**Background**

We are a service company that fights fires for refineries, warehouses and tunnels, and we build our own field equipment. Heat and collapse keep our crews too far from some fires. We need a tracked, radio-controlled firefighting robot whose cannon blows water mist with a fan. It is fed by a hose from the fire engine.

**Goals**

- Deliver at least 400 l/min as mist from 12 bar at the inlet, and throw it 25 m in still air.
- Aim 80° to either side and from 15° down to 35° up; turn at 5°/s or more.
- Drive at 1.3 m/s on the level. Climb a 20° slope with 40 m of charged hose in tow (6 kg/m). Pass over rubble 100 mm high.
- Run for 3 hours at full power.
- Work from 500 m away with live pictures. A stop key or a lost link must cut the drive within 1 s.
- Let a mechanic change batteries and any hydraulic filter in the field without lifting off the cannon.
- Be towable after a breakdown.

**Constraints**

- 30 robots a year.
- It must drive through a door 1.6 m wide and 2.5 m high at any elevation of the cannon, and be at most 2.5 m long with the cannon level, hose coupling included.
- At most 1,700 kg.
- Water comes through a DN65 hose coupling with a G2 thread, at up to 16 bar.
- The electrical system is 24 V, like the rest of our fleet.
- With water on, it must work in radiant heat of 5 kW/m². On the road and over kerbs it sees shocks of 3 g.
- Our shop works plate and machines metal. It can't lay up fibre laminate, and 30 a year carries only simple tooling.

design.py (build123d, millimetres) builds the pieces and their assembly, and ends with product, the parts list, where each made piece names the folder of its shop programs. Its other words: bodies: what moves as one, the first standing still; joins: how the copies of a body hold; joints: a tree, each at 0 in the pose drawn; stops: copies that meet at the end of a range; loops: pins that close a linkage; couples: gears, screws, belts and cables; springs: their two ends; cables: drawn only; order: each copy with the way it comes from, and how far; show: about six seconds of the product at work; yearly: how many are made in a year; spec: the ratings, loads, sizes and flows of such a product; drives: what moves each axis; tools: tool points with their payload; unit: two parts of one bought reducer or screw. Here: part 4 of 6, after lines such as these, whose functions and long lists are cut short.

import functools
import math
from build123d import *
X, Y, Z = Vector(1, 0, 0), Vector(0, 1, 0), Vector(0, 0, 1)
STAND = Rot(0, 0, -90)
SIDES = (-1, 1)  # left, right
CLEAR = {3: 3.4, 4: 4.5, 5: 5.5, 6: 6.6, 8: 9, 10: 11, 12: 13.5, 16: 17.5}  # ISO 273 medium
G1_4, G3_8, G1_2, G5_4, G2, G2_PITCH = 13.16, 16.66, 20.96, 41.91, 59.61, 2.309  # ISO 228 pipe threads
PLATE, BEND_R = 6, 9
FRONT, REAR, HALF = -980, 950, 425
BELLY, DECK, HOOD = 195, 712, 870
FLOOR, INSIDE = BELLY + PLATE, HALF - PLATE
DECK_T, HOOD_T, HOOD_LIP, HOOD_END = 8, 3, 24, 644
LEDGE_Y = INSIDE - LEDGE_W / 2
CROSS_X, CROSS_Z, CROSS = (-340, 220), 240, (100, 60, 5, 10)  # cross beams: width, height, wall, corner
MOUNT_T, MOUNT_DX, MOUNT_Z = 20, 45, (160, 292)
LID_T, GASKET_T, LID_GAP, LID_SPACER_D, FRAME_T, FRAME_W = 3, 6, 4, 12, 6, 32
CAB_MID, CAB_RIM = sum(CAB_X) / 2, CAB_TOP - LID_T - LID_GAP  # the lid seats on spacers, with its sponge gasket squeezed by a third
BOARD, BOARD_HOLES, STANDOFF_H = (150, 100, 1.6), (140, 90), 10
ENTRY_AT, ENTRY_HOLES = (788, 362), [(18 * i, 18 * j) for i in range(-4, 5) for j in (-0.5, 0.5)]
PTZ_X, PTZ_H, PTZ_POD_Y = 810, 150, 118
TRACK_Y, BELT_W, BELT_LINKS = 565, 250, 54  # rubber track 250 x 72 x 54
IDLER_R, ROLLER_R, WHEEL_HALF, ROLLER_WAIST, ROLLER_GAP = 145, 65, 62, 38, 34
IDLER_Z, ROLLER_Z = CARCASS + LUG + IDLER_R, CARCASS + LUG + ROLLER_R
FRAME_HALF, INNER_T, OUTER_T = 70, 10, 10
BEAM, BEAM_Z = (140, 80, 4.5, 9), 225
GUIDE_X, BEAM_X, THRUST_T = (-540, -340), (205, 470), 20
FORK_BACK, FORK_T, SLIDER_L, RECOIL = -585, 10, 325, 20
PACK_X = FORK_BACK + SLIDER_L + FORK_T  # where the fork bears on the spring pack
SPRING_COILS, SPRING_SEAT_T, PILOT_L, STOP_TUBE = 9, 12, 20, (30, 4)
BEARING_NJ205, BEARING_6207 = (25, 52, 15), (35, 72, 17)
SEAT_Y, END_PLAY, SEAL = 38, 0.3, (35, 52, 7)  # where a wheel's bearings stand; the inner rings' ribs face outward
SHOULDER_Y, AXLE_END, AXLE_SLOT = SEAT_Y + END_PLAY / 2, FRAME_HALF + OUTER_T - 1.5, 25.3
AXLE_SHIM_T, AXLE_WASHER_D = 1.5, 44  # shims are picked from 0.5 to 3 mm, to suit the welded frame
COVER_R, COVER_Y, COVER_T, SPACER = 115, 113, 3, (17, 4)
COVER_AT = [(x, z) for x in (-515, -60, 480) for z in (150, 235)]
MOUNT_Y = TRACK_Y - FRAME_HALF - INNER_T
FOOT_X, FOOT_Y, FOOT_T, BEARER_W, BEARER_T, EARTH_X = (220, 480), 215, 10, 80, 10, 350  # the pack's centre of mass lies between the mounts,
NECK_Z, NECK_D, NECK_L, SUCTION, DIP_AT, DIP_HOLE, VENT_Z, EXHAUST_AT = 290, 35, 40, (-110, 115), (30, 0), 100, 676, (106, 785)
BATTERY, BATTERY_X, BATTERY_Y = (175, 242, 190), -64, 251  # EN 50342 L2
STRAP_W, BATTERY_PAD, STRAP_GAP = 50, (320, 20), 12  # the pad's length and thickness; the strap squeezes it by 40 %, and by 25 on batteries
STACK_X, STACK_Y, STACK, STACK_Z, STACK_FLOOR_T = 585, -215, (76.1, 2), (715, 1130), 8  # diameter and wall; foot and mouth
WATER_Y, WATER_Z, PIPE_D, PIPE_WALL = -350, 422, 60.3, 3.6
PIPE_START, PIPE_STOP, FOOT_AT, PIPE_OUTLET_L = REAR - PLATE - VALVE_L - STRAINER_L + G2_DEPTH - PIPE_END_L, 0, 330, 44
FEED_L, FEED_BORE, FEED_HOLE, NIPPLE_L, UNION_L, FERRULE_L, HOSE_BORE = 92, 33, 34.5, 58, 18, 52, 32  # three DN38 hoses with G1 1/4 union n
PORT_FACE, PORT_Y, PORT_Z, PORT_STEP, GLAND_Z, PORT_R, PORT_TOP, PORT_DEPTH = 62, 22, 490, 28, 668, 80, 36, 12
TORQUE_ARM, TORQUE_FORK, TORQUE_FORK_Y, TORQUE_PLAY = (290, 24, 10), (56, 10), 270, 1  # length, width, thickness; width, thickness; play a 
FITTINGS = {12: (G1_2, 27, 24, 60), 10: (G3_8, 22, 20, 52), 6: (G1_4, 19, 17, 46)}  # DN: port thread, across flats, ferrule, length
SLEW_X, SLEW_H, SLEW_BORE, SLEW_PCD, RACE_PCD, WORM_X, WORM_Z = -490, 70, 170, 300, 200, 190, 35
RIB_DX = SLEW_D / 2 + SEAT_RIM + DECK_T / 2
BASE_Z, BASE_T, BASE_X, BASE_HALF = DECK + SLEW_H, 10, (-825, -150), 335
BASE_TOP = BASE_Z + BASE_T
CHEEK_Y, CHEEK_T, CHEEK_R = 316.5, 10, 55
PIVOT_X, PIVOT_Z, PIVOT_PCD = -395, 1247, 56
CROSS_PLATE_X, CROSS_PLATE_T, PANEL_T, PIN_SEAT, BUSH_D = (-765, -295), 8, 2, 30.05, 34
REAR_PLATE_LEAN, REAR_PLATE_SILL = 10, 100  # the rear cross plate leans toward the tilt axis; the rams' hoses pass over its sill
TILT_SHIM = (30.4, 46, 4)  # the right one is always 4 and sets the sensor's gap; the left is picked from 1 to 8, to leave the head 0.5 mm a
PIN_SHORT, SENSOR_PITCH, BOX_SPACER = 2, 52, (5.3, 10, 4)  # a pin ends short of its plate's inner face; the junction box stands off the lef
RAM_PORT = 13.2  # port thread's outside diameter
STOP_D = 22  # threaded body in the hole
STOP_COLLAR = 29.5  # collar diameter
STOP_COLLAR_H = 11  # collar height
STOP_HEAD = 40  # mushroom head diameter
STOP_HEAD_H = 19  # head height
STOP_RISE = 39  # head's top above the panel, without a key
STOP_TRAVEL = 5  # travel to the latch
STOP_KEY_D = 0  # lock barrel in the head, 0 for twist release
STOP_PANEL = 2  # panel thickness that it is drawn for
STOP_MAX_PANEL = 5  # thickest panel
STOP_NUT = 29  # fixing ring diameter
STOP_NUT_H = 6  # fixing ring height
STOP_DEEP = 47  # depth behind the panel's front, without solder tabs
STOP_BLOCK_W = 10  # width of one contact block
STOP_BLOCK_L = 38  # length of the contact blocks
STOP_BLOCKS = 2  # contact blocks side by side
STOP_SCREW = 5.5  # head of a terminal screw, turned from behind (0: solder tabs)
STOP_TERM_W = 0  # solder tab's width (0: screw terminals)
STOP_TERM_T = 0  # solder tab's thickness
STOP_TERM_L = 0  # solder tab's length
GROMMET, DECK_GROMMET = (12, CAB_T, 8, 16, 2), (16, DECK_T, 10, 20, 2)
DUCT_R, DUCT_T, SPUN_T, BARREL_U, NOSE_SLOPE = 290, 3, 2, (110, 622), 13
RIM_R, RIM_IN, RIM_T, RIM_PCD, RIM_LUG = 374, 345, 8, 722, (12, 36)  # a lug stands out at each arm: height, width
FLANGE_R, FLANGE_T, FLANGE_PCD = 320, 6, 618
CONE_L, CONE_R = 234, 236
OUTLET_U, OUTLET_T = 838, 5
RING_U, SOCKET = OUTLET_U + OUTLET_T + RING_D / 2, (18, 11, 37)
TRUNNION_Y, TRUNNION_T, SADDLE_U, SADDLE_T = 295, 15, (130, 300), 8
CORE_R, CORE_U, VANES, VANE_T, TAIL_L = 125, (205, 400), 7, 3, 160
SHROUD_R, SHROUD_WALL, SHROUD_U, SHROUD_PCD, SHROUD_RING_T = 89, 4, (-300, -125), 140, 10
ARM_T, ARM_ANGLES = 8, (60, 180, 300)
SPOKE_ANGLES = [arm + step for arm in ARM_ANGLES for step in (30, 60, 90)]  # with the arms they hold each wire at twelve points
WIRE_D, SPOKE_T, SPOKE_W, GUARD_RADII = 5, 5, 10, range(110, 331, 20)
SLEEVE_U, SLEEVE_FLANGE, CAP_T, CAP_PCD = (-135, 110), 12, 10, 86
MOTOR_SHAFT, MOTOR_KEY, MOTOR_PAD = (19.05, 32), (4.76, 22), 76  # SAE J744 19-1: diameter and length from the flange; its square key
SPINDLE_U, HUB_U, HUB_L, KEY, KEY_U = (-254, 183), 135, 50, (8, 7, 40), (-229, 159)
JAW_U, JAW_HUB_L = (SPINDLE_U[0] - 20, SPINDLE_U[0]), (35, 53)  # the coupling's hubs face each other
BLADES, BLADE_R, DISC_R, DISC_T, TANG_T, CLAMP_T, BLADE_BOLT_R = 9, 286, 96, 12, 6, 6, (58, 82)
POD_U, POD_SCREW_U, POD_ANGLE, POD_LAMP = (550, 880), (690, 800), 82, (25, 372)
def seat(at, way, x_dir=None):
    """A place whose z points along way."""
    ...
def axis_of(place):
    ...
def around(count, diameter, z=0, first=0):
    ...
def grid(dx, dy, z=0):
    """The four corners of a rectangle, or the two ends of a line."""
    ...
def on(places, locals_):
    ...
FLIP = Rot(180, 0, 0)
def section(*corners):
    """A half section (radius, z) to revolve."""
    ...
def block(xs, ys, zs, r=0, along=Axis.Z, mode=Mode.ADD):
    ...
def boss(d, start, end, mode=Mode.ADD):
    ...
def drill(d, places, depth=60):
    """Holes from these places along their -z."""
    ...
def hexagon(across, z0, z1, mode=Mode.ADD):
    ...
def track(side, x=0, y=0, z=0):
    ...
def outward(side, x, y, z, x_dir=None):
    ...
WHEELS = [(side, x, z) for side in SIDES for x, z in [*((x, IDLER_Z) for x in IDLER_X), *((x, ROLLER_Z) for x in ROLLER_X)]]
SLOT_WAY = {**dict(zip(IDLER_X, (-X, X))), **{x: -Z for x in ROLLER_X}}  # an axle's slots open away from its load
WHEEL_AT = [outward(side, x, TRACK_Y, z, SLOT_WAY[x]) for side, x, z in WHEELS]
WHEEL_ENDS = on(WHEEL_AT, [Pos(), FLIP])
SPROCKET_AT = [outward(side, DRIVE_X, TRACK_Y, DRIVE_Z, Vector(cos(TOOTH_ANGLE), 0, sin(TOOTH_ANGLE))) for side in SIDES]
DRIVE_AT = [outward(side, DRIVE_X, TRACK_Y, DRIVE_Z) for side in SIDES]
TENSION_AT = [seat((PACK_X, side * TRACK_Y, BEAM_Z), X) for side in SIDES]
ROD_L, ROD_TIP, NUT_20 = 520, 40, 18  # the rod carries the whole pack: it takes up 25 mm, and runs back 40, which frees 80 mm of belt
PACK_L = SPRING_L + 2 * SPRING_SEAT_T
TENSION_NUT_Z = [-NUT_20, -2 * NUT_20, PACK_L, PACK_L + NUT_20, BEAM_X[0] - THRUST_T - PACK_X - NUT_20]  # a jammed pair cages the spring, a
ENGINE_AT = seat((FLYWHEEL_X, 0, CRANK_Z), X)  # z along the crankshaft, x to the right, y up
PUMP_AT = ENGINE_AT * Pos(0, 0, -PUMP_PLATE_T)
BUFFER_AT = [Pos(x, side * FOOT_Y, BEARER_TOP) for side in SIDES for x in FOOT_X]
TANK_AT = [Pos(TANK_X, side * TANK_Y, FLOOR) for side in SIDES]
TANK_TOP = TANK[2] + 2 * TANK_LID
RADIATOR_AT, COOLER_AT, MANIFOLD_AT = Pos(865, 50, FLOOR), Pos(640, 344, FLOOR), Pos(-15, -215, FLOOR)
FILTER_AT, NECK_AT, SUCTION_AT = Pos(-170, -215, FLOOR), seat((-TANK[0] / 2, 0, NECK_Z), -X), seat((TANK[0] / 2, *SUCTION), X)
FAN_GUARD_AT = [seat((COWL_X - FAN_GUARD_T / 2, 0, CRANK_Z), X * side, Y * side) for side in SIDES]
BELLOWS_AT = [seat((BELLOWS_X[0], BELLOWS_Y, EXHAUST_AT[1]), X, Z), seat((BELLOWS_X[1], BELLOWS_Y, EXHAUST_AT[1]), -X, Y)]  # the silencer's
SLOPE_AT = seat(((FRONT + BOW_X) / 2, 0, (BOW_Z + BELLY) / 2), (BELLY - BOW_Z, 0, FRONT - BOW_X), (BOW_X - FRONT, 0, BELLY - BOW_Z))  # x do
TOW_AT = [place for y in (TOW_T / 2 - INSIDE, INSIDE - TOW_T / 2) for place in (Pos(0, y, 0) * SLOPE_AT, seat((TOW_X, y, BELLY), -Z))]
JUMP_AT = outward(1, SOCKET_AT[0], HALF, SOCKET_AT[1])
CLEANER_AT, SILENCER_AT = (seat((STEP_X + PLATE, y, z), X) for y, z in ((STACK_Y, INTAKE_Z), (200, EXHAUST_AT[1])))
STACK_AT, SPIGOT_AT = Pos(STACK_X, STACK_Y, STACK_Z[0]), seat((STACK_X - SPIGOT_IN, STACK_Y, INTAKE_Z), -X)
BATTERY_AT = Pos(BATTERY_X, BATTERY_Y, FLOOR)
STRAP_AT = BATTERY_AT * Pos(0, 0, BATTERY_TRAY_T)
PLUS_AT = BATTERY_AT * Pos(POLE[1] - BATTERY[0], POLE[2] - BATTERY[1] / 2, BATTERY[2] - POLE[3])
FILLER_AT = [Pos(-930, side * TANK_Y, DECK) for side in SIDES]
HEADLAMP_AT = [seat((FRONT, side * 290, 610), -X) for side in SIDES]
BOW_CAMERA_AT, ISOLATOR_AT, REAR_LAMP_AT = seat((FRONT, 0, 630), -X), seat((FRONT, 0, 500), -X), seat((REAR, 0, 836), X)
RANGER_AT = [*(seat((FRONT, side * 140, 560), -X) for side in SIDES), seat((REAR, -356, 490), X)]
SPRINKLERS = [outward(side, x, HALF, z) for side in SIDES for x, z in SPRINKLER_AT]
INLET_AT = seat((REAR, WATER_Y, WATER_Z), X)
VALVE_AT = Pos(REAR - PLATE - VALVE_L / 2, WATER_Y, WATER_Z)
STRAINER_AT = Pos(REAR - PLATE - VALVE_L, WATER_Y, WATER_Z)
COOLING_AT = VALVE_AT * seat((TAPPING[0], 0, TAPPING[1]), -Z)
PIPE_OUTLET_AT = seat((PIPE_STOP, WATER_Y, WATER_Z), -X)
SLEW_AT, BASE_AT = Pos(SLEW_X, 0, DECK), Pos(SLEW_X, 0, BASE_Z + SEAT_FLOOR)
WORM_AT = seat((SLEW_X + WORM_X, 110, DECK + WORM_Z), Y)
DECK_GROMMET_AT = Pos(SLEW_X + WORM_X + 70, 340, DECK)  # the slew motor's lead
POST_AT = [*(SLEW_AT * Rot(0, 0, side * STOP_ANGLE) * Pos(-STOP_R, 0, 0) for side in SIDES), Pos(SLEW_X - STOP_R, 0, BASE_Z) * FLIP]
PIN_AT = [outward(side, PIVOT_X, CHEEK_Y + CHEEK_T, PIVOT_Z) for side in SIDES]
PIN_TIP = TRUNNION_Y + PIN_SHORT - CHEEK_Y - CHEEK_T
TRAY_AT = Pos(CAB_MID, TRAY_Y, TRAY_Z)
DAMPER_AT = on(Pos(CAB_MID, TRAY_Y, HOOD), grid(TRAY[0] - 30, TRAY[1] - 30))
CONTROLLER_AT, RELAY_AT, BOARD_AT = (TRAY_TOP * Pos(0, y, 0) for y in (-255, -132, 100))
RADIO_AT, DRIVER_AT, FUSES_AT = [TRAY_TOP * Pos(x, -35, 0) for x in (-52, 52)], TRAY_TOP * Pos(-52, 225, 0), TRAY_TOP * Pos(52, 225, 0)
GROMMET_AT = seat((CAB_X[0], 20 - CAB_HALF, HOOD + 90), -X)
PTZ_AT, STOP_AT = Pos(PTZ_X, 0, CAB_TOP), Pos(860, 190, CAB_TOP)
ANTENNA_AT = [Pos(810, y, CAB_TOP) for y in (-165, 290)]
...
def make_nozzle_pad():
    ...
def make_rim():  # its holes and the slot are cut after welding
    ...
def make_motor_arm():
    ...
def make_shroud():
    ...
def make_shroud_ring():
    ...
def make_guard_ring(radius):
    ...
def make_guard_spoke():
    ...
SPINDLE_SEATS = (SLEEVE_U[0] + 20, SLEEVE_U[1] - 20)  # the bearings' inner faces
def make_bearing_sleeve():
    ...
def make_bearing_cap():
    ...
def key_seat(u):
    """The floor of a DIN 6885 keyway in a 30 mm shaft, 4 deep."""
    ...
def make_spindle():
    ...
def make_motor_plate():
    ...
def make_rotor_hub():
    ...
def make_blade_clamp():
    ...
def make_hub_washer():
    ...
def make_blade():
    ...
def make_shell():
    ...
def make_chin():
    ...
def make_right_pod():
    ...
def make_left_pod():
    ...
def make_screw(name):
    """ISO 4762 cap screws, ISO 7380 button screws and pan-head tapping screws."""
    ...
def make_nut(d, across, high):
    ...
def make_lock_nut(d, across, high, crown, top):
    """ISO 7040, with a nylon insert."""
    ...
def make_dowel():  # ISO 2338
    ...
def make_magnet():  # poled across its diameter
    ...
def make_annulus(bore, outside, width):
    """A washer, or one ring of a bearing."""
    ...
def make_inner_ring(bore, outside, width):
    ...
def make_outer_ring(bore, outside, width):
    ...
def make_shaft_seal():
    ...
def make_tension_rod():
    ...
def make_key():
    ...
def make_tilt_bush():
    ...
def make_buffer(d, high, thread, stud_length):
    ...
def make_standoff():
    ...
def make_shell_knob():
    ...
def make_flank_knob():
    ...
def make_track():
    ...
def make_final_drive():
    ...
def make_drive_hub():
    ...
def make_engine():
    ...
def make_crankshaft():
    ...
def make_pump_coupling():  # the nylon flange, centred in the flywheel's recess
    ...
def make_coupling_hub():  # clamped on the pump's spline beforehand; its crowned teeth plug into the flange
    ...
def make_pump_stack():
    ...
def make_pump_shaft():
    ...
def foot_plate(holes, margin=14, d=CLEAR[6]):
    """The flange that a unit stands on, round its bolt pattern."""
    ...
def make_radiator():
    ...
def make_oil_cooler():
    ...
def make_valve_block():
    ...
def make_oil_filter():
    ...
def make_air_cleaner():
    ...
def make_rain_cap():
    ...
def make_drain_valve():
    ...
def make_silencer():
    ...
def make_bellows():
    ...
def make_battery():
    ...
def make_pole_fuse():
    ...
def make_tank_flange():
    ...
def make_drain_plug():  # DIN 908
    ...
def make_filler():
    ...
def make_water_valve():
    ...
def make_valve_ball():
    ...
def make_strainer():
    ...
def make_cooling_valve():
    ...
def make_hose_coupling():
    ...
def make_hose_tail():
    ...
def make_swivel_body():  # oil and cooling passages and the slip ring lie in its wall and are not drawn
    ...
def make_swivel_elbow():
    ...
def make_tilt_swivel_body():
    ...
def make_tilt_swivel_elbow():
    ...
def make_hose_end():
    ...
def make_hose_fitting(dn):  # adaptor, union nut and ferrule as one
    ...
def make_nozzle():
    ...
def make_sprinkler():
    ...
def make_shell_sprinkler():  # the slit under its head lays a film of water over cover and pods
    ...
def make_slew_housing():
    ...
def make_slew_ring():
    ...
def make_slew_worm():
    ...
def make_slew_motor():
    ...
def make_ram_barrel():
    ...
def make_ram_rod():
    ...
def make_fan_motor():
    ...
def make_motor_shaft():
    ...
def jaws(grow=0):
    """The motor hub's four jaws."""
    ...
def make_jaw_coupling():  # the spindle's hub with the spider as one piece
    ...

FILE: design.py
def make_motor_hub():  # clamped on the motor's shaft beforehand; its jaws plug into the spider
    r, start = MOTOR_SHAFT[0] / 2, JAW_U[0] - JAW_HUB_L[0]
    with BuildPart() as hub:
        ring(r + 0.01, 31, start, JAW_U[0])
        block((0, r + 2.3), (-MOTOR_KEY[0] / 2, MOTOR_KEY[0] / 2), (start, JAW_U[0]), mode=Mode.SUBTRACT)
        extrude(jaws(), JAW_U[1] - JAW_U[0] - 2)
    return hub.part


# ---------------------------------------------------------------- bought units: lamps, cameras and controls
def case(width, depth, high, holes, thread, r=8):
    """A housing that is screwed on from behind."""
    block((-width / 2, width / 2), (-depth / 2, depth / 2), (0, high), r)
    drill(thread, on(FLIP, holes), 13)


def lamp_row(count, pitch, d, z):
    with Locations(*[Pos(pitch * (k - (count - 1) / 2), 0, z + 0.55 * d) for k in range(count)]):
        Sphere(0.75 * d, mode=Mode.SUBTRACT)


def make_headlamp():
    with BuildPart() as lamp:
        case(120, 70, 45, LAMP_HOLES, 6, 12)
        lamp_row(3, 35, 30, 45)
    return lamp.part


def make_rear_lamp():
    with BuildPart() as lamp:
        foot_plate(BAR_HOLES, 10)
        block((-107, 107), (-20, 20), (0, 40), 8)
        block((-92, 92), (-14, 14), (36, 40), 4, mode=Mode.SUBTRACT)
        block((-95, 95), (-17, 17), (35, 37), 4, mode=Mode.SUBTRACT)
    return lamp.part


def make_rear_lamp_lens():
    with BuildPart() as lens:
        block((-92, 92), (-14, 14), (36, 40), 4)
        block((-95, 95), (-17, 17), (35, 37), 4)
        lamp_row(7, 26, 16, 40.5)
    return lens.part


def make_bow_camera():
    with BuildPart() as camera:
        case(64, 50, 45, SMALL_HOLES, 6)
        drill(26, [Pos(0, 0, 45)], 5)
    return camera.part


def make_isolator():
    with BuildPart() as switch:
        case(72, 62, 18, ISOLATOR_HOLES, 6)
        boss(30, (0, 0, -45), (0, 0, 26))
        block((-28, 28), (-7, 7), (25, 45), 5)
    return switch.part


def make_jump_socket():
    with BuildPart() as socket:
        case(72, 62, 14, ISOLATOR_HOLES, 6)
        boss(30, (0, 0, -35), (0, 0, 0))
        boss(42, (0, 0, 13), (0, 0, 30))  # cap
    return socket.part


def make_ranger():
    with BuildPart() as sensor:
        revolve(section((0, -24), (G1_2 / 2, -24), (G1_2 / 2, 0), (10, 0), (10, 20), (8, 20), (8, 18), (0, 18)), Axis.Z)
        hexagon(27, 0, 8)
    return sensor.part


def module(width, depth, high, holes):
    with BuildPart() as unit:
        foot_plate(holes, 8, CLEAR[5])
        block((-width / 2, width / 2), (-depth / 2, depth / 2), (0, high), 6)
        block((-width / 3, width / 3), (depth / 2 - 32, depth / 2 - 10), (high - 1, high + 14), 4)  # keyed socket
    return unit.part


def make_controller():
    return module(186, 150, 48, CONTROLLER_HOLES)


def make_radio():
    return module(80, 98, 56, MODULE_HOLES)


def make_video_radio():
    return module(80, 98, 32, MODULE_HOLES)


def make_safety_relay():
    return module(150, 45, 70, RELAY_HOLES)


def make_slew_driver():
    return module(84, 98, 38, MODULE_HOLES)


def make_fuse_box():
    return module(84, 98, 50, MODULE_HOLES)


def make_cable_entry():
    with BuildPart() as entry:
        block((-101, 101), (-23, 23), (0, 6), 6)
        drill(CLEAR[5], ENTRY_SCREWS)
        drill(13, [Pos(x, y, 6) for x, y in ENTRY_HOLES])
    return entry.part


def make_grommet(hole, panel, bore, flange, t):
    with BuildPart() as grommet:
        with Locations((0, 0, t / 2), (0, 0, -panel - t / 2)):
            Cylinder(flange / 2, t)
        fillet(grommet.edges(), 0.4 * t)
        with Locations((0, 0, -panel / 2)):
            Cylinder(hole / 2, panel)  # the groove that the panel sits in
        drill(bore, [Pos(0, 0, t)])
        fillet(grommet.edges().filter_by(GeomType.CIRCLE).filter_by(lambda e: abs(e.radius - bore / 2) < 0.01), 0.2 * t)
    return grommet.part


def make_stop_body():
    with BuildPart() as body:
        Cylinder(STOP_COLLAR / 2, STOP_COLLAR_H, align=(Align.CENTER, Align.CENTER, Align.MIN))
        fillet(body.edges().group_by(Axis.Z)[-1], 1.2)
        Cylinder(STOP_D / 2, STOP_MAX_PANEL + STOP_NUT_H + 2, rotation=(180, 0, 0), align=(Align.CENTER, Align.CENTER, Align.MIN))
        with Locations((0, 0, STOP_COLLAR_H)):
            Cylinder(0.41 * STOP_D + 0.15, 2 * STOP_TRAVEL + 2, mode=Mode.SUBTRACT)  # the head's stem slides here
    return body.part


def make_stop_head():
    with BuildPart() as head:
        with Locations((0, 0, STOP_RISE - STOP_HEAD_H / 2)):
            Cylinder(STOP_HEAD / 2, STOP_HEAD_H)
        fillet(head.edges().group_by(Axis.Z)[-1], 0.5 * STOP_HEAD_H)
        fillet(head.edges().group_by(Axis.Z)[0], 1.5)
        with Locations((0, 0, STOP_COLLAR_H - 0.8)):
            Cylinder(0.41 * STOP_D, STOP_RISE - STOP_COLLAR_H - 2, align=(Align.CENTER, Align.CENTER, Align.MIN))
        if STOP_KEY_D:
            with Locations((0, 0, STOP_RISE - 1)):
                Cylinder(STOP_KEY_D / 2, 5, align=(Align.CENTER, Align.CENTER, Align.MIN))
            with Locations((0, 0, STOP_RISE + 4)):
                Box(2, 0.55 * STOP_KEY_D, 6, mode=Mode.SUBTRACT)  # keyway
        else:
            with BuildSketch(Plane.XY.offset(STOP_RISE)):  # arrows that show the way to turn
                for a in (0, 120, 240):
                    SlotArc(CenterArc((0, 0), 0.19 * STOP_HEAD, a, 60), 0.035 * STOP_HEAD)
                    with Locations(Location((0.19 * STOP_HEAD * math.cos(math.radians(a)), 0.19 * STOP_HEAD * math.sin(math.radians(a)), 0), (0, 0, a + 30))):
                        RegularPolygon(0.07 * STOP_HEAD, 3)
            extrude(amount=-0.7, mode=Mode.SUBTRACT)
    return head.part


def make_stop_nut():
    with BuildPart() as nut:
        with Locations((0, 0, -STOP_PANEL - STOP_NUT_H / 2)):
            Cylinder(STOP_NUT / 2, STOP_NUT_H)
            with PolarLocations(STOP_NUT / 2, 12):
                Cylinder(0.05 * STOP_NUT, STOP_NUT_H, mode=Mode.SUBTRACT)
            Cylinder(STOP_D / 2, STOP_NUT_H, mode=Mode.SUBTRACT)
    return nut.part


def make_stop_contacts():
    top = -STOP_MAX_PANEL - STOP_NUT_H - 2
    with BuildPart() as contacts:
        with Locations((0, 0, top - 3)):
            Box(STOP_COLLAR, STOP_COLLAR, 6)  # coupling on the body's end
        fillet(contacts.edges().filter_by(Axis.Z), 2)
        with Locations((0, 0, (top - 6 - STOP_DEEP) / 2)):
            with GridLocations(STOP_BLOCK_W, 0, STOP_BLOCKS, 1):
                Box(STOP_BLOCK_W - 0.3, STOP_BLOCK_L, STOP_DEEP + top - 6)
        if STOP_SCREW:
            with GridLocations(STOP_BLOCK_W, STOP_BLOCK_L, STOP_BLOCKS, 2):
                with Locations((0, 0, 8 - STOP_DEEP)):
                    Box(4.5, 12, 4.5, mode=Mode.SUBTRACT)  # the wire goes in at the block's end
            with GridLocations(STOP_BLOCK_W, STOP_BLOCK_L - 10, STOP_BLOCKS, 2):
                with Locations((0, 0, -STOP_DEEP)):
                    Cylinder(STOP_SCREW / 2 + 0.5, 6, mode=Mode.SUBTRACT)
                with Locations((0, 0, 2.2 - STOP_DEEP)):
                    Cylinder(STOP_SCREW / 2, 2.4)  # terminal screw, sunk
                with Locations((0, 0, 1 - STOP_DEEP)):
                    Box(STOP_SCREW, 1, 1.6, mode=Mode.SUBTRACT)
        else:
            with Locations((0, 0, -STOP_DEEP - STOP_TERM_L / 2)):
                with GridLocations(STOP_BLOCK_W, STOP_BLOCK_L - 1.6 * STOP_TERM_W, STOP_BLOCKS, 2):
                    Box(STOP_TERM_W, STOP_TERM_T, STOP_TERM_L)
    return contacts.part


def make_antenna():
    with BuildPart() as antenna:
        revolve(section((0, -16), (6, -16), (6, 0), (40, 0), (40, 12), (22, 42, 10), (0, 42)), Axis.Z)
    return antenna.part


def make_camera_foot():
    with BuildPart() as foot:
        revolve(section((0, 0), (88, 0), (88, 10), (62, 10), (62, 62, 6), (30, 62), (30, 90), (0, 90)), Axis.Z)
        block((-100, 100), (-100, 100), (22, 28), 12)  # base plate on its dampers, as one with them
        for damper in around(4, 150):
            boss(24, damper.position, damper.position + Z * 23)
        drill(6, on(FLIP, PTZ_HOLES), 10)
    return foot.part


def make_camera_turret():
    with BuildPart() as turret:
        block((-62, 66), (-68, 68), (62.1, 198), 20)
        fillet(turret.edges().group_by(Axis.Z)[-1], 12)
        block((65, 68), (-46, 46), (70, 184), 8, Axis.X)  # service cover
        boss(60.1, (0, 0, 62), (0, 0, 90.1), Mode.SUBTRACT)
        boss(40.1, (0, -70, PTZ_H), (0, 70, PTZ_H), Mode.SUBTRACT)
    return turret.part


def make_camera_pods():
    with BuildPart() as pods:
        boss(40, (0, -PTZ_POD_Y, 0), (0, PTZ_POD_Y, 0))
        for side in SIDES:
            boss(60, (0, side * 68.1, 0), (0, side * 80, 0))
            block((-75, 70), (side * (PTZ_POD_Y - 45), side * (PTZ_POD_Y + 45)), (-45, 45), 24, Axis.X)
            drill(56, [seat((70, side * PTZ_POD_Y, 0), X)], 8)
    return pods.part


def make_lens(d):
    with BuildPart() as lens:
        revolve(section((0, 0), (d / 2, 0), (d / 2, 4), (0, 4)), Axis.Z)
    return lens.part


def make_beacon():
    with BuildPart() as beacon:
        revolve(section((0, 0), (38, 0), (38, 12), (36, 14), (35, 52, 26), (0, 52)), Axis.Z)
        drill(5, on(FLIP, SMALL_HOLES), 11)
    return beacon.part


def make_head_camera():
    with BuildPart() as camera:
        case(70, 40, 14, SMALL_HOLES, 5)
        boss(26, (0, 0, 13), (0, 0, 35))
        revolve(Pos(0, 0, 62) * Rot(0, -90, 0) * section((0, -45), (22, -45), (36, -15, 10), (36, 175), (0, 175)), Axis((0, 0, 62), X))
    return camera.part


def make_camera_hood():
    with BuildPart() as hood:
        revolve(Pos(0, 0, 62) * Rot(0, -90, 0) * section((0, 175), (39, 175), (39, 215), (33, 215), (33, 185), (0, 185)), Axis((0, 0, 62), X))
    return hood.part


def make_pod_lamp():
    with BuildPart() as lamp:
        revolve(section((0, -30), (25, -30), (25, 0), (29, 0), (29, 3), (22, 3), (12, 6), (0, 7)), Axis.Z)
    return lamp.part


def make_tilt_sensor():
    with BuildPart() as sensor:
        foot_plate(SENSOR_HOLES, 8, CLEAR[5])
        boss(40, (0, 0, 0), (0, 0, 24))
    return sensor.part


def make_junction_box():
    with BuildPart() as box:
        foot_plate(SENSOR_HOLES, 8, CLEAR[5])
        block((-18, 18), (-32, 32), (0, 24), 4)
    return box.part


if __name__ == "__main__":
    def copies(piece, places):
        return [STAND * place * piece for place in places]

    def screws(name):
        return copies(make_screw(name), [p for screw, places in SCREWS.values() if screw == name for p in places])

    def hose_fittings(size):
        return copies(make_hose_fitting(size), [place for dn, place in HOSE_PORTS if dn == size])

    def pair(piece, y, x=0, z=0):
        return copies(piece, [Pos(x, side * y, z) for side in SIDES])

    def in_tracks(piece, x=0, ys=(0,), z=0):
        return copies(piece, [track(side, x, y, z) for side in SIDES for y in ys])

    spindle_bearings = [head(SPINDLE_SEATS[0] - BEARING_6207[2]), head(SPINDLE_SEATS[1])]
    is_idler = [z == IDLER_Z for _, _, z in WHEELS]
    guard = [head(guard_u(r, WIRE_D / 2)) * make_guard_ring(r) for r in GUARD_RADII]
    assembly = Compound(children=[
        STAND * make_belly(),  # Belly-1
        STAND * Pos(0, PLATE / 2 - HALF, 0) * make_left_hull_side(),  # Left hull side-1
        STAND * Pos(0, HALF - PLATE / 2, 0) * make_right_hull_side(),  # Right hull side-1
        STAND * make_rear_wall(),  # Rear wall-1
        STAND * make_bulkhead(),  # Bulkhead-1
        *pair(make_deck_ledge(), LEDGE_Y, z=DECK - DECK_T),  # Deck ledge
        *pair(make_hood_ledge(), LEDGE_Y, z=HOOD - PLATE),  # Hood ledge
        *copies(make_cross_beam(), [Pos(x, 0, CROSS_Z) for x in CROSS_X]),  # Cross beam
        *copies(make_mount_plate(), [Pos(x, side * (MOUNT_Y - MOUNT_T / 2), 0) for side in SIDES for x in CROSS_X]),  # Mount plate
        *pair(make_engine_bearer(), FOOT_Y),  # Engine bearer
        *copies(make_tow_lug(), TOW_AT),  # Tow lug
        STAND * SLOPE_AT * make_bow_cover(),  # Bow cover-1
        STAND * make_radiator_seal(),  # Radiator seal-1
        STAND * make_deck(),  # Deck-1
        STAND * SLEW_AT * make_deck_seat(),  # Deck seat-1
        STAND * make_service_deck(),  # Service deck-1
        *copies(make_deck_rib(), [Pos(SLEW_X + side * RIB_DX, 0, DECK - DECK_T) for side in SIDES]),  # Deck rib
        STAND * make_hood(),  # Hood-1
        STAND * make_rear_door(),  # Rear door-1
        STAND * make_cabinet_floor(),  # Cabinet floor-1
        STAND * make_cabinet_wall(),  # Cabinet wall-1
        STAND * make_cabinet_front(),  # Cabinet front-1
        STAND * make_cabinet_frame(),  # Cabinet frame-1
        STAND * make_lid_gasket(),  # Lid gasket-1
        *copies(make_lid_spacer(), on(Pos(0, 0, CAB_RIM), LID_HOLES)),  # Lid spacer
        STAND * make_cabinet_lid(),  # Cabinet lid-1
        STAND * TRAY_AT * make_tray(),  # Tray-1
        STAND * BOARD_AT * Pos(0, 0, STANDOFF_H) * make_stop_board(),  # Stop board-1
        *in_tracks(make_inner_track_plate(), ys=[-FRAME_HALF - INNER_T / 2]),  # Inner track plate
        *in_tracks(make_outer_track_plate(), ys=[FRAME_HALF + OUTER_T / 2]),  # Outer track plate
        *in_tracks(make_track_beam(), BEAM_X[0], z=BEAM_Z),  # Track beam
        *in_tracks(make_fork_guide(), GUIDE_X[0], z=BEAM_Z),  # Fork guide
        *in_tracks(make_thrust_plate(), BEAM_X[0], z=BEAM_Z),  # Thrust plate
        *in_tracks(make_fork_slider(), FORK_BACK, z=BEAM_Z),  # Fork slider
        *in_tracks(make_slider_plate(), PACK_X, z=BEAM_Z),  # Slider plate
        *in_tracks(make_fork_back(), FORK_BACK, z=BEAM_Z),  # Fork back
        *in_tracks(make_fork_leg(), ys=[i * (FRAME_HALF + OUTER_T / 2) for i in SIDES]),  # Fork leg
        *copies(make_sliding_seat(), on(TENSION_AT, [Pos(0, 0, SPRING_SEAT_T) * FLIP])),  # Sliding seat
        *copies(make_recoil_spring(), on(TENSION_AT, [Pos(0, 0, SPRING_SEAT_T)])),  # Recoil spring
        *copies(make_stop_tube(), on(TENSION_AT, [Pos(0, 0, SPRING_SEAT_T + PILOT_L + RECOIL)])),  # Stop tube
        *copies(make_spring_seat(), on(TENSION_AT, [Pos(0, 0, PACK_L - SPRING_SEAT_T)])),  # Spring seat
        *copies(make_tension_rod(), on(TENSION_AT, [Pos(0, 0, ROD_L - ROD_TIP)])),  # Tension rod
        *copies(make_nut(20, 30, NUT_20), on(TENSION_AT, [Pos(0, 0, z) for z in TENSION_NUT_Z])),  # Nut M20
        *copies(make_idler(), [p for p, idler in zip(WHEEL_AT, is_idler) if idler]),  # Idler
        *copies(make_roller(), [p for p, idler in zip(WHEEL_AT, is_idler) if not idler]),  # Roller
        *copies(make_axle(), WHEEL_AT),  # Axle
        *copies(make_inner_ring(*BEARING_NJ205), on(WHEEL_ENDS, [Pos(0, 0, SHOULDER_Y)])),  # Wheel bearing inner
        *copies(make_outer_ring(*BEARING_NJ205), on(WHEEL_ENDS, [Pos(0, 0, SEAT_Y)])),  # Wheel bearing outer
        *copies(make_seal_collar(), on(WHEEL_ENDS, [Pos(0, 0, SHOULDER_Y + BEARING_NJ205[2])])),  # Seal collar
        *copies(make_axle_shim(), on(WHEEL_ENDS, [Pos(0, 0, FRAME_HALF - AXLE_SHIM_T)])),  # Axle shim
        *copies(make_axle_washer(), on(WHEEL_ENDS, [Pos(0, 0, FRAME_HALF + OUTER_T)])),  # Axle washer
        *copies(make_shaft_seal(), on(WHEEL_ENDS, [Pos(0, 0, WHEEL_HALF - 1) * FLIP]) + on(CAP_AT, [Pos(0, 0, 2 + SEAL[2]) * FLIP])),  # Shaft seal
        *copies(make_final_drive(), DRIVE_AT),  # Final drive
        *copies(make_drive_hub(), SPROCKET_AT),  # Drive hub
        *copies(make_sprocket(), SPROCKET_AT),  # Sprocket
        *in_tracks(make_track()),  # Track
        *in_tracks(make_track_cover(), ys=[COVER_Y + COVER_T / 2]),  # Track cover
        *copies(make_cover_spacer(), [outward(side, x, TRACK_Y + FRAME_HALF + OUTER_T, z) for side in SIDES for x, z in COVER_AT]),  # Cover spacer
        *copies(make_tank_base(), TANK_AT),  # Tank base
        *copies(make_tank_front(), TANK_AT),  # Tank front
        STAND * TANK_AT[0] * make_tank_back(),  # Tank back-1
        STAND * TANK_AT[1] * make_oil_tank_back(),  # Oil tank back-1
        *copies(make_tank_top(), TANK_AT),  # Tank top
        *copies(make_tank_neck(), [*on(TANK_AT, [NECK_AT]), TANK_AT[1] * SUCTION_AT]),  # Tank neck
        *copies(make_drain_plug(), on(TANK_AT, [FLIP])),  # Drain plug
        *copies(make_tank_flange(), on(TANK_AT, [Pos(*DIP_AT, TANK_TOP)])),  # Tank flange
        *copies(make_filler(), FILLER_AT),  # Filler
        STAND * BATTERY_AT * make_battery_tray(),  # Battery tray-1
        *copies(make_battery(), on(BATTERY_AT, grid(BATTERY[0], 0))),  # Battery
        STAND * STRAP_AT * make_battery_strap(),  # Battery strap-1
        STAND * BATTERY_AT * Pos(0, 0, BATTERY[2] + STRAP_GAP) * make_battery_pad(),  # Battery pad-1
        STAND * PLUS_AT * make_pole_fuse(),  # Pole fuse-1
        *copies(make_buffer(50, 30, 10, 16), BUFFER_AT),  # Engine mount
        STAND * ENGINE_AT * make_engine(),  # Engine-1
        STAND * ENGINE_AT * make_crankshaft(),  # Crankshaft-1
        STAND * ENGINE_AT * make_pump_coupling(),  # Pump coupling-1
        STAND * ENGINE_AT * make_coupling_hub(),  # Coupling hub-1
        STAND * PUMP_AT * make_pump_plate(),  # Pump plate-1
        STAND * PUMP_AT * make_pump_stack(),  # Pump stack-1
        STAND * PUMP_AT * make_pump_shaft(),  # Pump shaft-1
        STAND * RADIATOR_AT * make_radiator(),  # Radiator-1
        *copies(make_fan_guard(), FAN_GUARD_AT),  # Fan guard
        STAND * COOLER_AT * make_oil_cooler(),  # Oil cooler-1
        STAND * MANIFOLD_AT * make_valve_block(),  # Valve block-1
        STAND * FILTER_AT * make_oil_filter(),  # Oil filter-1
        STAND * CLEANER_AT * make_air_cleaner(),  # Air cleaner-1
        STAND * STACK_AT * make_intake_stack(),  # Intake stack-1
        STAND * STACK_AT * make_intake_floor(),  # Intake floor-1
        STAND * SPIGOT_AT * make_intake_spigot(),  # Intake spigot-1
        STAND * STACK_AT * Pos(0, 0, -STACK_FLOOR_T) * FLIP * make_drain_valve(),  # Drain valve-1
        STAND * Pos(STACK_X, STACK_Y, STACK_Z[1]) * make_rain_cap(),  # Rain cap-1
        STAND * SILENCER_AT * make_silencer(),  # Silencer-1
        STAND * BELLOWS_AT[0] * make_bellows(),  # Bellows-1
        STAND * outward(1, EXHAUST_AT[0], HALF, EXHAUST_AT[1]) * make_tail_pipe(),  # Tail pipe-1
        STAND * INLET_AT * make_inlet_nipple(),  # Inlet nipple-1
        STAND * INLET_AT * make_hose_coupling(),  # Hose coupling-1
        STAND * INLET_AT * make_hose_tail(),  # Hose tail-1
        STAND * VALVE_AT * make_water_valve(),  # Water valve-1
        STAND * VALVE_AT * make_valve_ball(),  # Valve ball-1
        STAND * STRAINER_AT * make_strainer(),  # Strainer-1
        STAND * COOLING_AT * make_cooling_valve(),  # Cooling valve-1
        STAND * PIPE_OUTLET_AT * make_water_pipe(),  # Water pipe-1
        STAND * seat((PIPE_START, WATER_Y, WATER_Z), X) * make_pipe_end(),  # Pipe end-1
        STAND * PIPE_OUTLET_AT * make_pipe_outlet(),  # Pipe outlet-1
        STAND * Pos(FOOT_AT, WATER_Y, FLOOR) * make_pipe_foot(),  # Pipe foot-1
        STAND * BASE_AT * make_swivel_body(),  # Swivel body-1
        STAND * BASE_AT * make_swivel_elbow(),  # Swivel elbow-1

        STAND * TORQUE_ARM_AT * make_torque_arm(),  # Torque arm-1
        STAND * Pos(SLEW_X, TORQUE_FORK_Y, FLOOR) * make_torque_fork(),  # Torque fork-1
        STAND * TILT_SWIVEL_AT * make_tilt_swivel_body(),  # Tilt swivel body-1
        STAND * PIVOT_AT * make_tilt_swivel_elbow(),  # Tilt swivel elbow-1
        STAND * TILT_SWIVEL_AT * make_swivel_bracket(),  # Swivel bracket-1
        STAND * SWIVEL_FORK_AT * make_swivel_fork(),  # Swivel fork-1
        *hose_fittings(12),  # Hose fitting DN12
        *hose_fittings(10),  # Hose fitting DN10
        *hose_fittings(6),  # Hose fitting DN6
        *copies(make_hose_end(), HOSE_END_AT),  # Hose end
        *copies(make_sprinkler(), SPRINKLERS),  # Sprinkler
        *copies(make_headlamp(), HEADLAMP_AT),  # Headlamp
        STAND * REAR_LAMP_AT * make_rear_lamp(),  # Rear lamp-1
        STAND * REAR_LAMP_AT * make_rear_lamp_lens(),  # Rear lamp lens-1
        STAND * BOW_CAMERA_AT * make_bow_camera(),  # Bow camera-1
        STAND * ISOLATOR_AT * make_isolator(),  # Isolator-1
        STAND * JUMP_AT * make_jump_socket(),  # Jump socket-1
        *copies(make_ranger(), RANGER_AT),  # Ranger
        *copies(make_buffer(20, 20, 6, 10), DAMPER_AT),  # Tray damper
        *copies(make_standoff(), on(BOARD_AT, grid(*BOARD_HOLES))),  # Standoff
        STAND * CONTROLLER_AT * make_controller(),  # Controller-1
        STAND * RELAY_AT * make_safety_relay(),  # Safety relay-1
        STAND * RADIO_AT[0] * make_radio(),  # Radio-1
        STAND * RADIO_AT[1] * make_video_radio(),  # Video radio-1
        STAND * DRIVER_AT * make_slew_driver(),  # Slew driver-1
        STAND * FUSES_AT * make_fuse_box(),  # Fuse box-1
        STAND * Pos(*ENTRY_AT, HOOD) * make_cable_entry(),  # Cable entry-1
        STAND * GROMMET_AT * make_grommet(*GROMMET),  # Grommet-1
        STAND * DECK_GROMMET_AT * make_grommet(*DECK_GROMMET),  # Deck grommet-1
        STAND * STOP_AT * make_stop_body(),  # Stop button body-1
        STAND * STOP_AT * make_stop_head(),  # Stop button head-1
        STAND * STOP_AT * Pos(0, 0, STOP_PANEL - LID_T) * make_stop_nut(),  # Stop button nut-1
        STAND * STOP_AT * make_stop_contacts(),  # Stop button contacts-1
        *copies(make_antenna(), ANTENNA_AT),  # Antenna
        STAND * PTZ_AT * make_camera_foot(),  # Camera foot-1
        STAND * PTZ_AT * make_camera_turret(),  # Camera turret-1
        STAND * PTZ_AT * Pos(0, 0, PTZ_H) * make_camera_pods(),  # Camera pods-1
        *copies(make_lens(56), [PTZ_AT * seat((62, side * PTZ_POD_Y, PTZ_H), X) for side in SIDES]),  # Camera window
        STAND * SLEW_AT * make_slew_housing(),  # Slew housing-1
        STAND * SLEW_AT * make_slew_ring(),  # Slew ring-1
        STAND * WORM_AT * make_slew_worm(),  # Slew worm-1
        STAND * WORM_AT * make_slew_motor(),  # Slew motor-1
        *copies(make_stop_post(), POST_AT),  # Stop post
        STAND * make_pedestal_base(),  # Pedestal base-1
        STAND * Pos(SLEW_X, 0, BASE_Z) * FLIP * make_pedestal_seat(),  # Pedestal seat-1
        *pair(make_cheek(), CHEEK_Y + CHEEK_T / 2),  # Cheek
        STAND * Pos(CROSS_PLATE_X[0], 0, BASE_TOP) * make_front_cross_plate(),  # Front cross plate-1
        STAND * Pos(CROSS_PLATE_X[1], 0, BASE_TOP) * Rot(0, -REAR_PLATE_LEAN, 0) * make_rear_cross_plate(),  # Rear cross plate-1
        *pair(make_cheek_panel(), CHEEK_Y + CHEEK_T + PANEL_T / 2),  # Cheek panel
        *copies(make_tilt_pin(), PIN_AT),  # Tilt pin
        *copies(make_tilt_shim(), on(PIN_AT, [Pos(0, 0, -CHEEK_T - TILT_SHIM[2])])),  # Tilt shim
        STAND * PIN_AT[1] * Pos(0, 0, PIN_TIP) * make_magnet(),  # Magnet-1
        *copies(make_tilt_bush(), [outward(side, PIVOT_X, TRUNNION_Y + TRUNNION_T, PIVOT_Z) for side in SIDES]),  # Tilt bush
        STAND * HEAD * SENSOR_SEAT * make_tilt_sensor(),  # Tilt sensor-1
        *copies(make_junction_box(), JUNCTION_AT),  # Junction box
        *copies(make_annulus(*BOX_SPACER), BOX_SPACER_AT),  # Box spacer
        *copies(make_ram_foot_boss(), RAM_PIN_AT[:2]),  # Ram foot boss
        *copies(make_ram_head_boss(), RAM_PIN_AT[2:]),  # Ram head boss
        *copies(make_ram_pin(), RAM_PIN_AT),  # Ram pin
        *copies(make_ram_barrel(), RAM_AT),  # Ram barrel
        *copies(make_ram_rod(), on(RAM_AT, [Pos(RAM_OUT, 0, 0)])),  # Ram rod
        *copies(make_annulus(10.5, 20, 2), RAM_WASHER_AT),  # Washer M10
        *copies(make_lock_nut(10, 16, 8.4, 15, 11.4), on(RAM_WASHER_AT, [Pos(0, 0, 2)])),  # Lock nut M10
        *copies(make_nut(12, 18, 10.8), on(ANTENNA_AT, [Pos(0, 0, -LID_T) * FLIP])),  # Nut M12
        STAND * head(BARREL_U[0]) * make_barrel(),  # Barrel-1
        STAND * head(BELL_L) * FLIP * make_inlet_bell(),  # Inlet bell-1
        STAND * head(BARREL_U[1]) * make_barrel_flange(),  # Barrel flange-1
        STAND * head(SPUN_T + FLANGE_T) * make_inlet_flange(),  # Inlet flange-1
        *copies(make_dowel(), on(head(-RIM_T), RIM_DOWELS)),  # Dowel
        STAND * head(CORE_U[0]) * make_core_tube(),  # Core tube-1
        STAND * head(CORE_U[1] + TAIL_L) * FLIP * make_tail_cone(),  # Tail cone-1
        *copies(make_guide_vane(), on(HEAD, around(VANES, 0))),  # Guide vane
        *copies(make_saddle(), [head(u) for u in SADDLE_U]),  # Saddle
        *copies(make_trunnion_plate(), [HEAD * Pos(0, side * (TRUNNION_Y + TRUNNION_T / 2), 0) for side in SIDES]),  # Trunnion plate
        *copies(make_side_post(), SIDE_POST_AT),  # Side post
        *copies(make_knob_post(), KNOB_POST_AT),  # Knob post
        STAND * head(BARREL_U[1] + CONE_L) * FLIP * make_outlet_cone(),  # Outlet cone-1
        *copies(make_nose_post(), NOSE_POST_AT),  # Nose post
        *copies(make_spray_post(), SPRAY_POST_AT),  # Spray post
        STAND * head(OUTLET_U) * make_outlet_plate(),  # Outlet plate-1
        *copies(make_ring_half(), RING_AT),  # Ring half
        STAND * HEAD * FEED_AT * make_ring_feed(),  # Ring feed-1
        *copies(make_nozzle_socket(), on(RING_AT, RING_HOLES)),  # Nozzle socket
        *copies(make_nozzle(), on(on(RING_AT, RING_HOLES), [Pos(0, 0, SOCKET[2])])),  # Nozzle
        STAND * HEAD * make_rim(),  # Rim-1
        *copies(make_motor_arm(), [head(0, angle) for angle in ARM_ANGLES]),  # Motor arm
        STAND * HEAD * make_shroud(),  # Shroud-1
        *copies(make_shroud_ring(), [head(SHROUD_U[0]) * FLIP, head(SHROUD_U[1])]),  # Shroud ring
        *copies(make_guard_spoke(), [head(0, angle) for angle in SPOKE_ANGLES]),  # Guard spoke
        STAND * guard[0],  # Guard ring 220-1
        STAND * guard[1],  # Guard ring 260-1
        STAND * guard[2],  # Guard ring 300-1
        STAND * guard[3],  # Guard ring 340-1
        STAND * guard[4],  # Guard ring 380-1
        STAND * guard[5],  # Guard ring 420-1
        STAND * guard[6],  # Guard ring 460-1
        STAND * guard[7],  # Guard ring 500-1
        STAND * guard[8],  # Guard ring 540-1
        STAND * guard[9],  # Guard ring 580-1
        STAND * guard[10],  # Guard ring 620-1
        STAND * guard[11],  # Guard ring 660-1
        STAND * HEAD * make_bearing_sleeve(),  # Bearing sleeve-1
        *copies(make_bearing_cap(), CAP_AT),  # Bearing cap
        *copies(make_inner_ring(*BEARING_6207), spindle_bearings),  # Spindle bearing inner
        *copies(make_outer_ring(*BEARING_6207), spindle_bearings),  # Spindle bearing outer
        STAND * HEAD * make_spindle(),  # Spindle-1
        *copies(make_key(), [HEAD * key_seat(u) for u in KEY_U]),  # Key
        STAND * HEAD * make_jaw_coupling(),  # Jaw coupling-1
        STAND * HEAD * make_motor_hub(),  # Motor hub-1
        STAND * MOTOR_AT * make_motor_plate(),  # Motor plate-1
        STAND * MOTOR_AT * make_fan_motor(),  # Fan motor-1
        STAND * MOTOR_AT * make_motor_shaft(),  # Motor shaft-1
        STAND * head(SHROUD_U[1] + SLEEVE_FLANGE + SPUN_T) * make_fairing(),  # Fairing-1
        STAND * head(HUB_U) * make_rotor_hub(),  # Rotor hub-1
        *copies(make_blade(), on(head(HUB_U + DISC_T + TANG_T / 2), around(BLADES, 0))),  # Blade
        STAND * head(HUB_U + DISC_T + TANG_T) * make_blade_clamp(),  # Blade clamp-1
        STAND * head(HUB_U + HUB_L) * make_hub_washer(),  # Hub washer-1
        STAND * HEAD * make_shell(),  # Shell-1
        STAND * HEAD * make_chin(),  # Chin-1
        STAND * HEAD * make_left_pod(),  # Left pod-1
        STAND * HEAD * make_right_pod(),  # Right pod-1
        *copies(make_pod_lamp(), [HEAD * Pos(POD_LAMP[0], side * POD_LAMP[1], POD_U[1]) for side in SIDES]),  # Pod lamp
        *copies(make_cover_pad(), on(HEAD, SIDE_SEATS + KNOB_SEATS + CHIN_SEATS)),  # Cover pad
        *copies(make_cover_bush(), SIDE_POST_AT + KNOB_POST_AT + NOSE_POST_AT),  # Cover bush
        *copies(make_nozzle_pad(), on(HEAD, NOSE_SEATS + CHIN_SPRAY_SEATS)),  # Nozzle pad
        *copies(make_nozzle_bush(), SPRAY_POST_AT),  # Nozzle bush
        *copies(make_shell_knob(), on(KNOB_POST_AT, ON_BUSH)),  # Shell knob
        *copies(make_shell_sprinkler(), on(SPRAY_POST_AT, ON_NOZZLE_BUSH)),  # Shell sprinkler
        *copies(make_flank_knob(), on(SIDE_POST_AT[::2], ON_BUSH)),  # Flank knob
        STAND * HEAD * BEACON_SEAT * make_beacon(),  # Beacon-1
        STAND * HEAD * CAMERA_SEAT * make_head_camera(),  # Head camera-1
        STAND * HEAD * CAMERA_SEAT * make_camera_hood(),  # Camera hood-1
        *screws("Button screw M3x6"),  # Button screw M3x6
        *screws("Button screw M5x10"),  # Button screw M5x10
        *screws("Button screw M5x12"),  # Button screw M5x12
        *screws("Button screw M5x16"),  # Button screw M5x16
        *screws("Button screw M6x10"),  # Button screw M6x10
        *screws("Button screw M6x12"),  # Button screw M6x12
        *screws("Button screw M6x16"),  # Button screw M6x16
        *screws("Button screw M8x12"),  # Button screw M8x12
        *screws("Button screw M8x16"),  # Button screw M8x16
        *screws("Button screw M8x45"),  # Button screw M8x45
        *screws("Cap screw M6x10"),  # Cap screw M6x10
        *screws("Cap screw M6x12"),  # Cap screw M6x12
        *screws("Cap screw M6x16"),  # Cap screw M6x16
        *screws("Cap screw M6x20"),  # Cap screw M6x20
        *screws("Cap screw M8x12"),  # Cap screw M8x12
        *screws("Cap screw M8x16"),  # Cap screw M8x16
        *screws("Cap screw M8x20"),  # Cap screw M8x20
        *screws("Cap screw M8x25"),  # Cap screw M8x25
        *screws("Cap screw M10x20"),  # Cap screw M10x20
        *screws("Cap screw M10x25"),  # Cap screw M10x25
        *screws("Cap screw M12x25"),  # Cap screw M12x25
        *screws("Cap screw M12x30"),  # Cap screw M12x30
        *screws("Cap screw M12x35"),  # Cap screw M12x35
        *screws("Cap screw M16x30"),  # Cap screw M16x30
        *screws("Tapping screw 4.8x16"),  # Tapping screw 4.8x16
    ])


# ---------------------------------------------------------------- product
RED, WHITE, DARK, BLACK, BRIGHT = "#b5221c paint", "#f2f0ea plastic", "#3a3b3d paint", "black paint", "stainless steel"
S235, S355, C45, INOX, ALU = "mild steel S235", "structural steel S355", "steel C45", "stainless steel 304", "aluminium 6061-T6"
COARSE = {3: 0.5, 5: 0.8, 6: 1, 8: 1.25, 10: 1.5, 12: 1.75, 16: 2, 20: 2.5, 22: 1.5, G1_4: 1.337, RAM_PORT: 1.337, G3_8: 1.337, G1_2: 1.814, G5_4: G2_PITCH, G2: G2_PITCH}
GUARD_RINGS = [f"Guard ring {2 * r}" for r in GUARD_RADII]
SPOKES = [f"Guard spoke-{k + 1}" for k in range(len(SPOKE_ANGLES))]


def made(material, finish, *names, **words):
    return {name: {"folder": name.lower().replace(" ", "_"), "material": material, "finish": finish, **words} for name in names}


def unit(sold_as, material, finish, grams, *threads, **words):
    return {"bought": sold_as, "material": material, "finish": finish, "grams": grams, **({"threads": sum(threads, [])} if threads else {}), **words}


def tapped(d, places, depth, male=False):
    """Threads from these places along their -z."""
    return [{"male": male, "d": d, "pitch": COARSE[d], "from": list(p.position), "to": list((p * Pos(0, 0, -depth)).position)} for p in places]


def male(d, start, end):
    return tapped(d, [Pos(0, 0, max(start, end))], abs(end - start), True)


def some(name, *numbers):
    return [f"{name}-{k}" for k in numbers]


def run(name, count, first=1):
    return some(name, *range(first, first + count))


def fasteners(*uses):
    """The names of the screws of these uses."""
    names, counts = {}, {}
    for use, (screw, places) in SCREWS.items():
        names[use] = run(screw, len(places), counts.get(screw, 0) + 1)
        counts[screw] = counts.get(screw, 0) + len(places)
    return [name for use in uses for name in names[use]]


def fittings(ports):
    """The names of the hose fittings in these ports."""
    return [f"Hose fitting DN{dn}-{[p for size, p in HOSE_PORTS if size == dn].index(place) + 1}" for dn, place in ports]


def port_threads(unit_at, ports):
    return [thread for dn, place in ports for thread in tapped(FITTINGS[dn][0], [unit_at.inverse() * place], PORT_DEPTH)]


def nipple_thread(unit_at, end):
    return tapped(G5_4, [unit_at.inverse() * HOSE_END_AT[end]], UNION_L, True)


def stood(vector):
    """A point or direction of the robot's frame, as it stands on the floor."""
    return [round(c, 5) + 0.0 for c in (STAND * Pos(Vector(vector))).position]


def put(names, way=Z, travel=None, path=None, **words):
    names = [names] if isinstance(names, str) else names
    return {"put": [n if n[0] == "@" or n.rpartition("-")[2].isdigit() else f"{n}-1" for n in names],
            **({"from": stood(way), "travel": travel} if travel else {}), **({"path": [stood(move) for move in path]} if path else {}), **words}


def put_along(names, places, travel):
    """Each copy comes in along its place's z; those that come the same way share a step."""
    steps = {}
    for name, place in zip(names, places):
        steps.setdefault(tuple(round(c, 5) + 0.0 for c in axis_of(place)), []).append(name)
    return [put(group_, way, travel) for way, group_ in steps.items()]


def screw_in(*uses):
    return [step for use in uses for step in put_along(fasteners(use), seats(use), float(SCREWS[use][0].rpartition("x")[2]) + 4)]


def reach_in(use, moves):
    """Screws in a tight place; moves gives the way out from a head's seat, once the shank is free."""
    free = float(SCREWS[use][0].rpartition("x")[2]) + 4
    return [put(name, path=[axis_of(place) * free, *moves(place.position)]) for name, place in zip(fasteners(use), seats(use))]


def fit_hoses(ports, *ends):
    return put_along(fittings(ports) + [f"Hose end-{k + 1}" for k in ends], [place for _, place in ports] + [HOSE_END_AT[k] for k in ends], 25)


def float_cover(kind, first, places):
    """A pad and a bush over each of these posts."""
    return [step for piece in ("pad", "bush") for step in put_along(run(f"{kind} {piece}", len(places), first), places, 12)]


def group(name, *steps):
    return {"group": name, "steps": flat(*steps)}


def flat(*steps):
    return [s for step in steps for s in (step if isinstance(step, list) else [step])]


def joined(kind, *pairs):
    one = lambda n: n if n.rpartition("-")[2].isdigit() else f"{n}-1"
    return [[one(a), one(b), kind] for first, others in pairs for a in ([first] if isinstance(first, str) else first) for b in ([others] if isinstance(others, str) else others)]


def hinge(name, parent, child, at, axis, **words):
    return {"name": name, "type": "hinge", "on": parent, "moves": child, "at": stood(at), "axis": stood(axis), **words}


def slide(name, parent, child, at, axis, **words):
    return {**hinge(name, parent, child, at, axis, **words), "type": "slide"}


SIDE_NAMES, HULL_SIDES, TANK_BACKS = ("left", "right"), ["Left hull side", "Right hull side"], ["Tank back", "Oil tank back"]
WHEEL_NAMES = [f"{side} {wheel}" for side in SIDE_NAMES for wheel in ("front idler", "rear idler", "roller 1", "roller 2", "roller 3", "roller 4")]
WHEEL_COPIES = [name for k in range(2) for name in run("Idler", 2, 2 * k + 1) + run("Roller", 4, 4 * k + 1)]


def ends_of(name, wheel):
    return run(name, 2, 2 * wheel + 1)


def wheel_steps(k):
    out = axis_of(WHEEL_AT[k])
    steps = [put(WHEEL_COPIES[k]), put(f"Axle-{k + 1}", out, 140)]
    for end, way in ((2 * k + 1, out), (2 * k + 2, -out)):
        steps += [put([f"Wheel bearing inner-{end}", f"Wheel bearing outer-{end}"], way, 35), put(f"Shaft seal-{end}", way, 20), put(f"Seal collar-{end}", way, 20)]
    return group(WHEEL_NAMES[k], steps)


def hang_wheel(k):
    """The wheel goes into its slots with 3 mm to spare; shims fill that, and the screws clamp the plates against them."""
    way = SLOT_WAY[WHEELS[k][1]]
    return flat(put(f"@{WHEEL_NAMES[k]}", way, 220), put(ends_of("Axle shim", k), way, 60), put_along(ends_of("Axle washer", k), WHEEL_ENDS[2 * k:], 10), screw_in(f"axle {k}"))
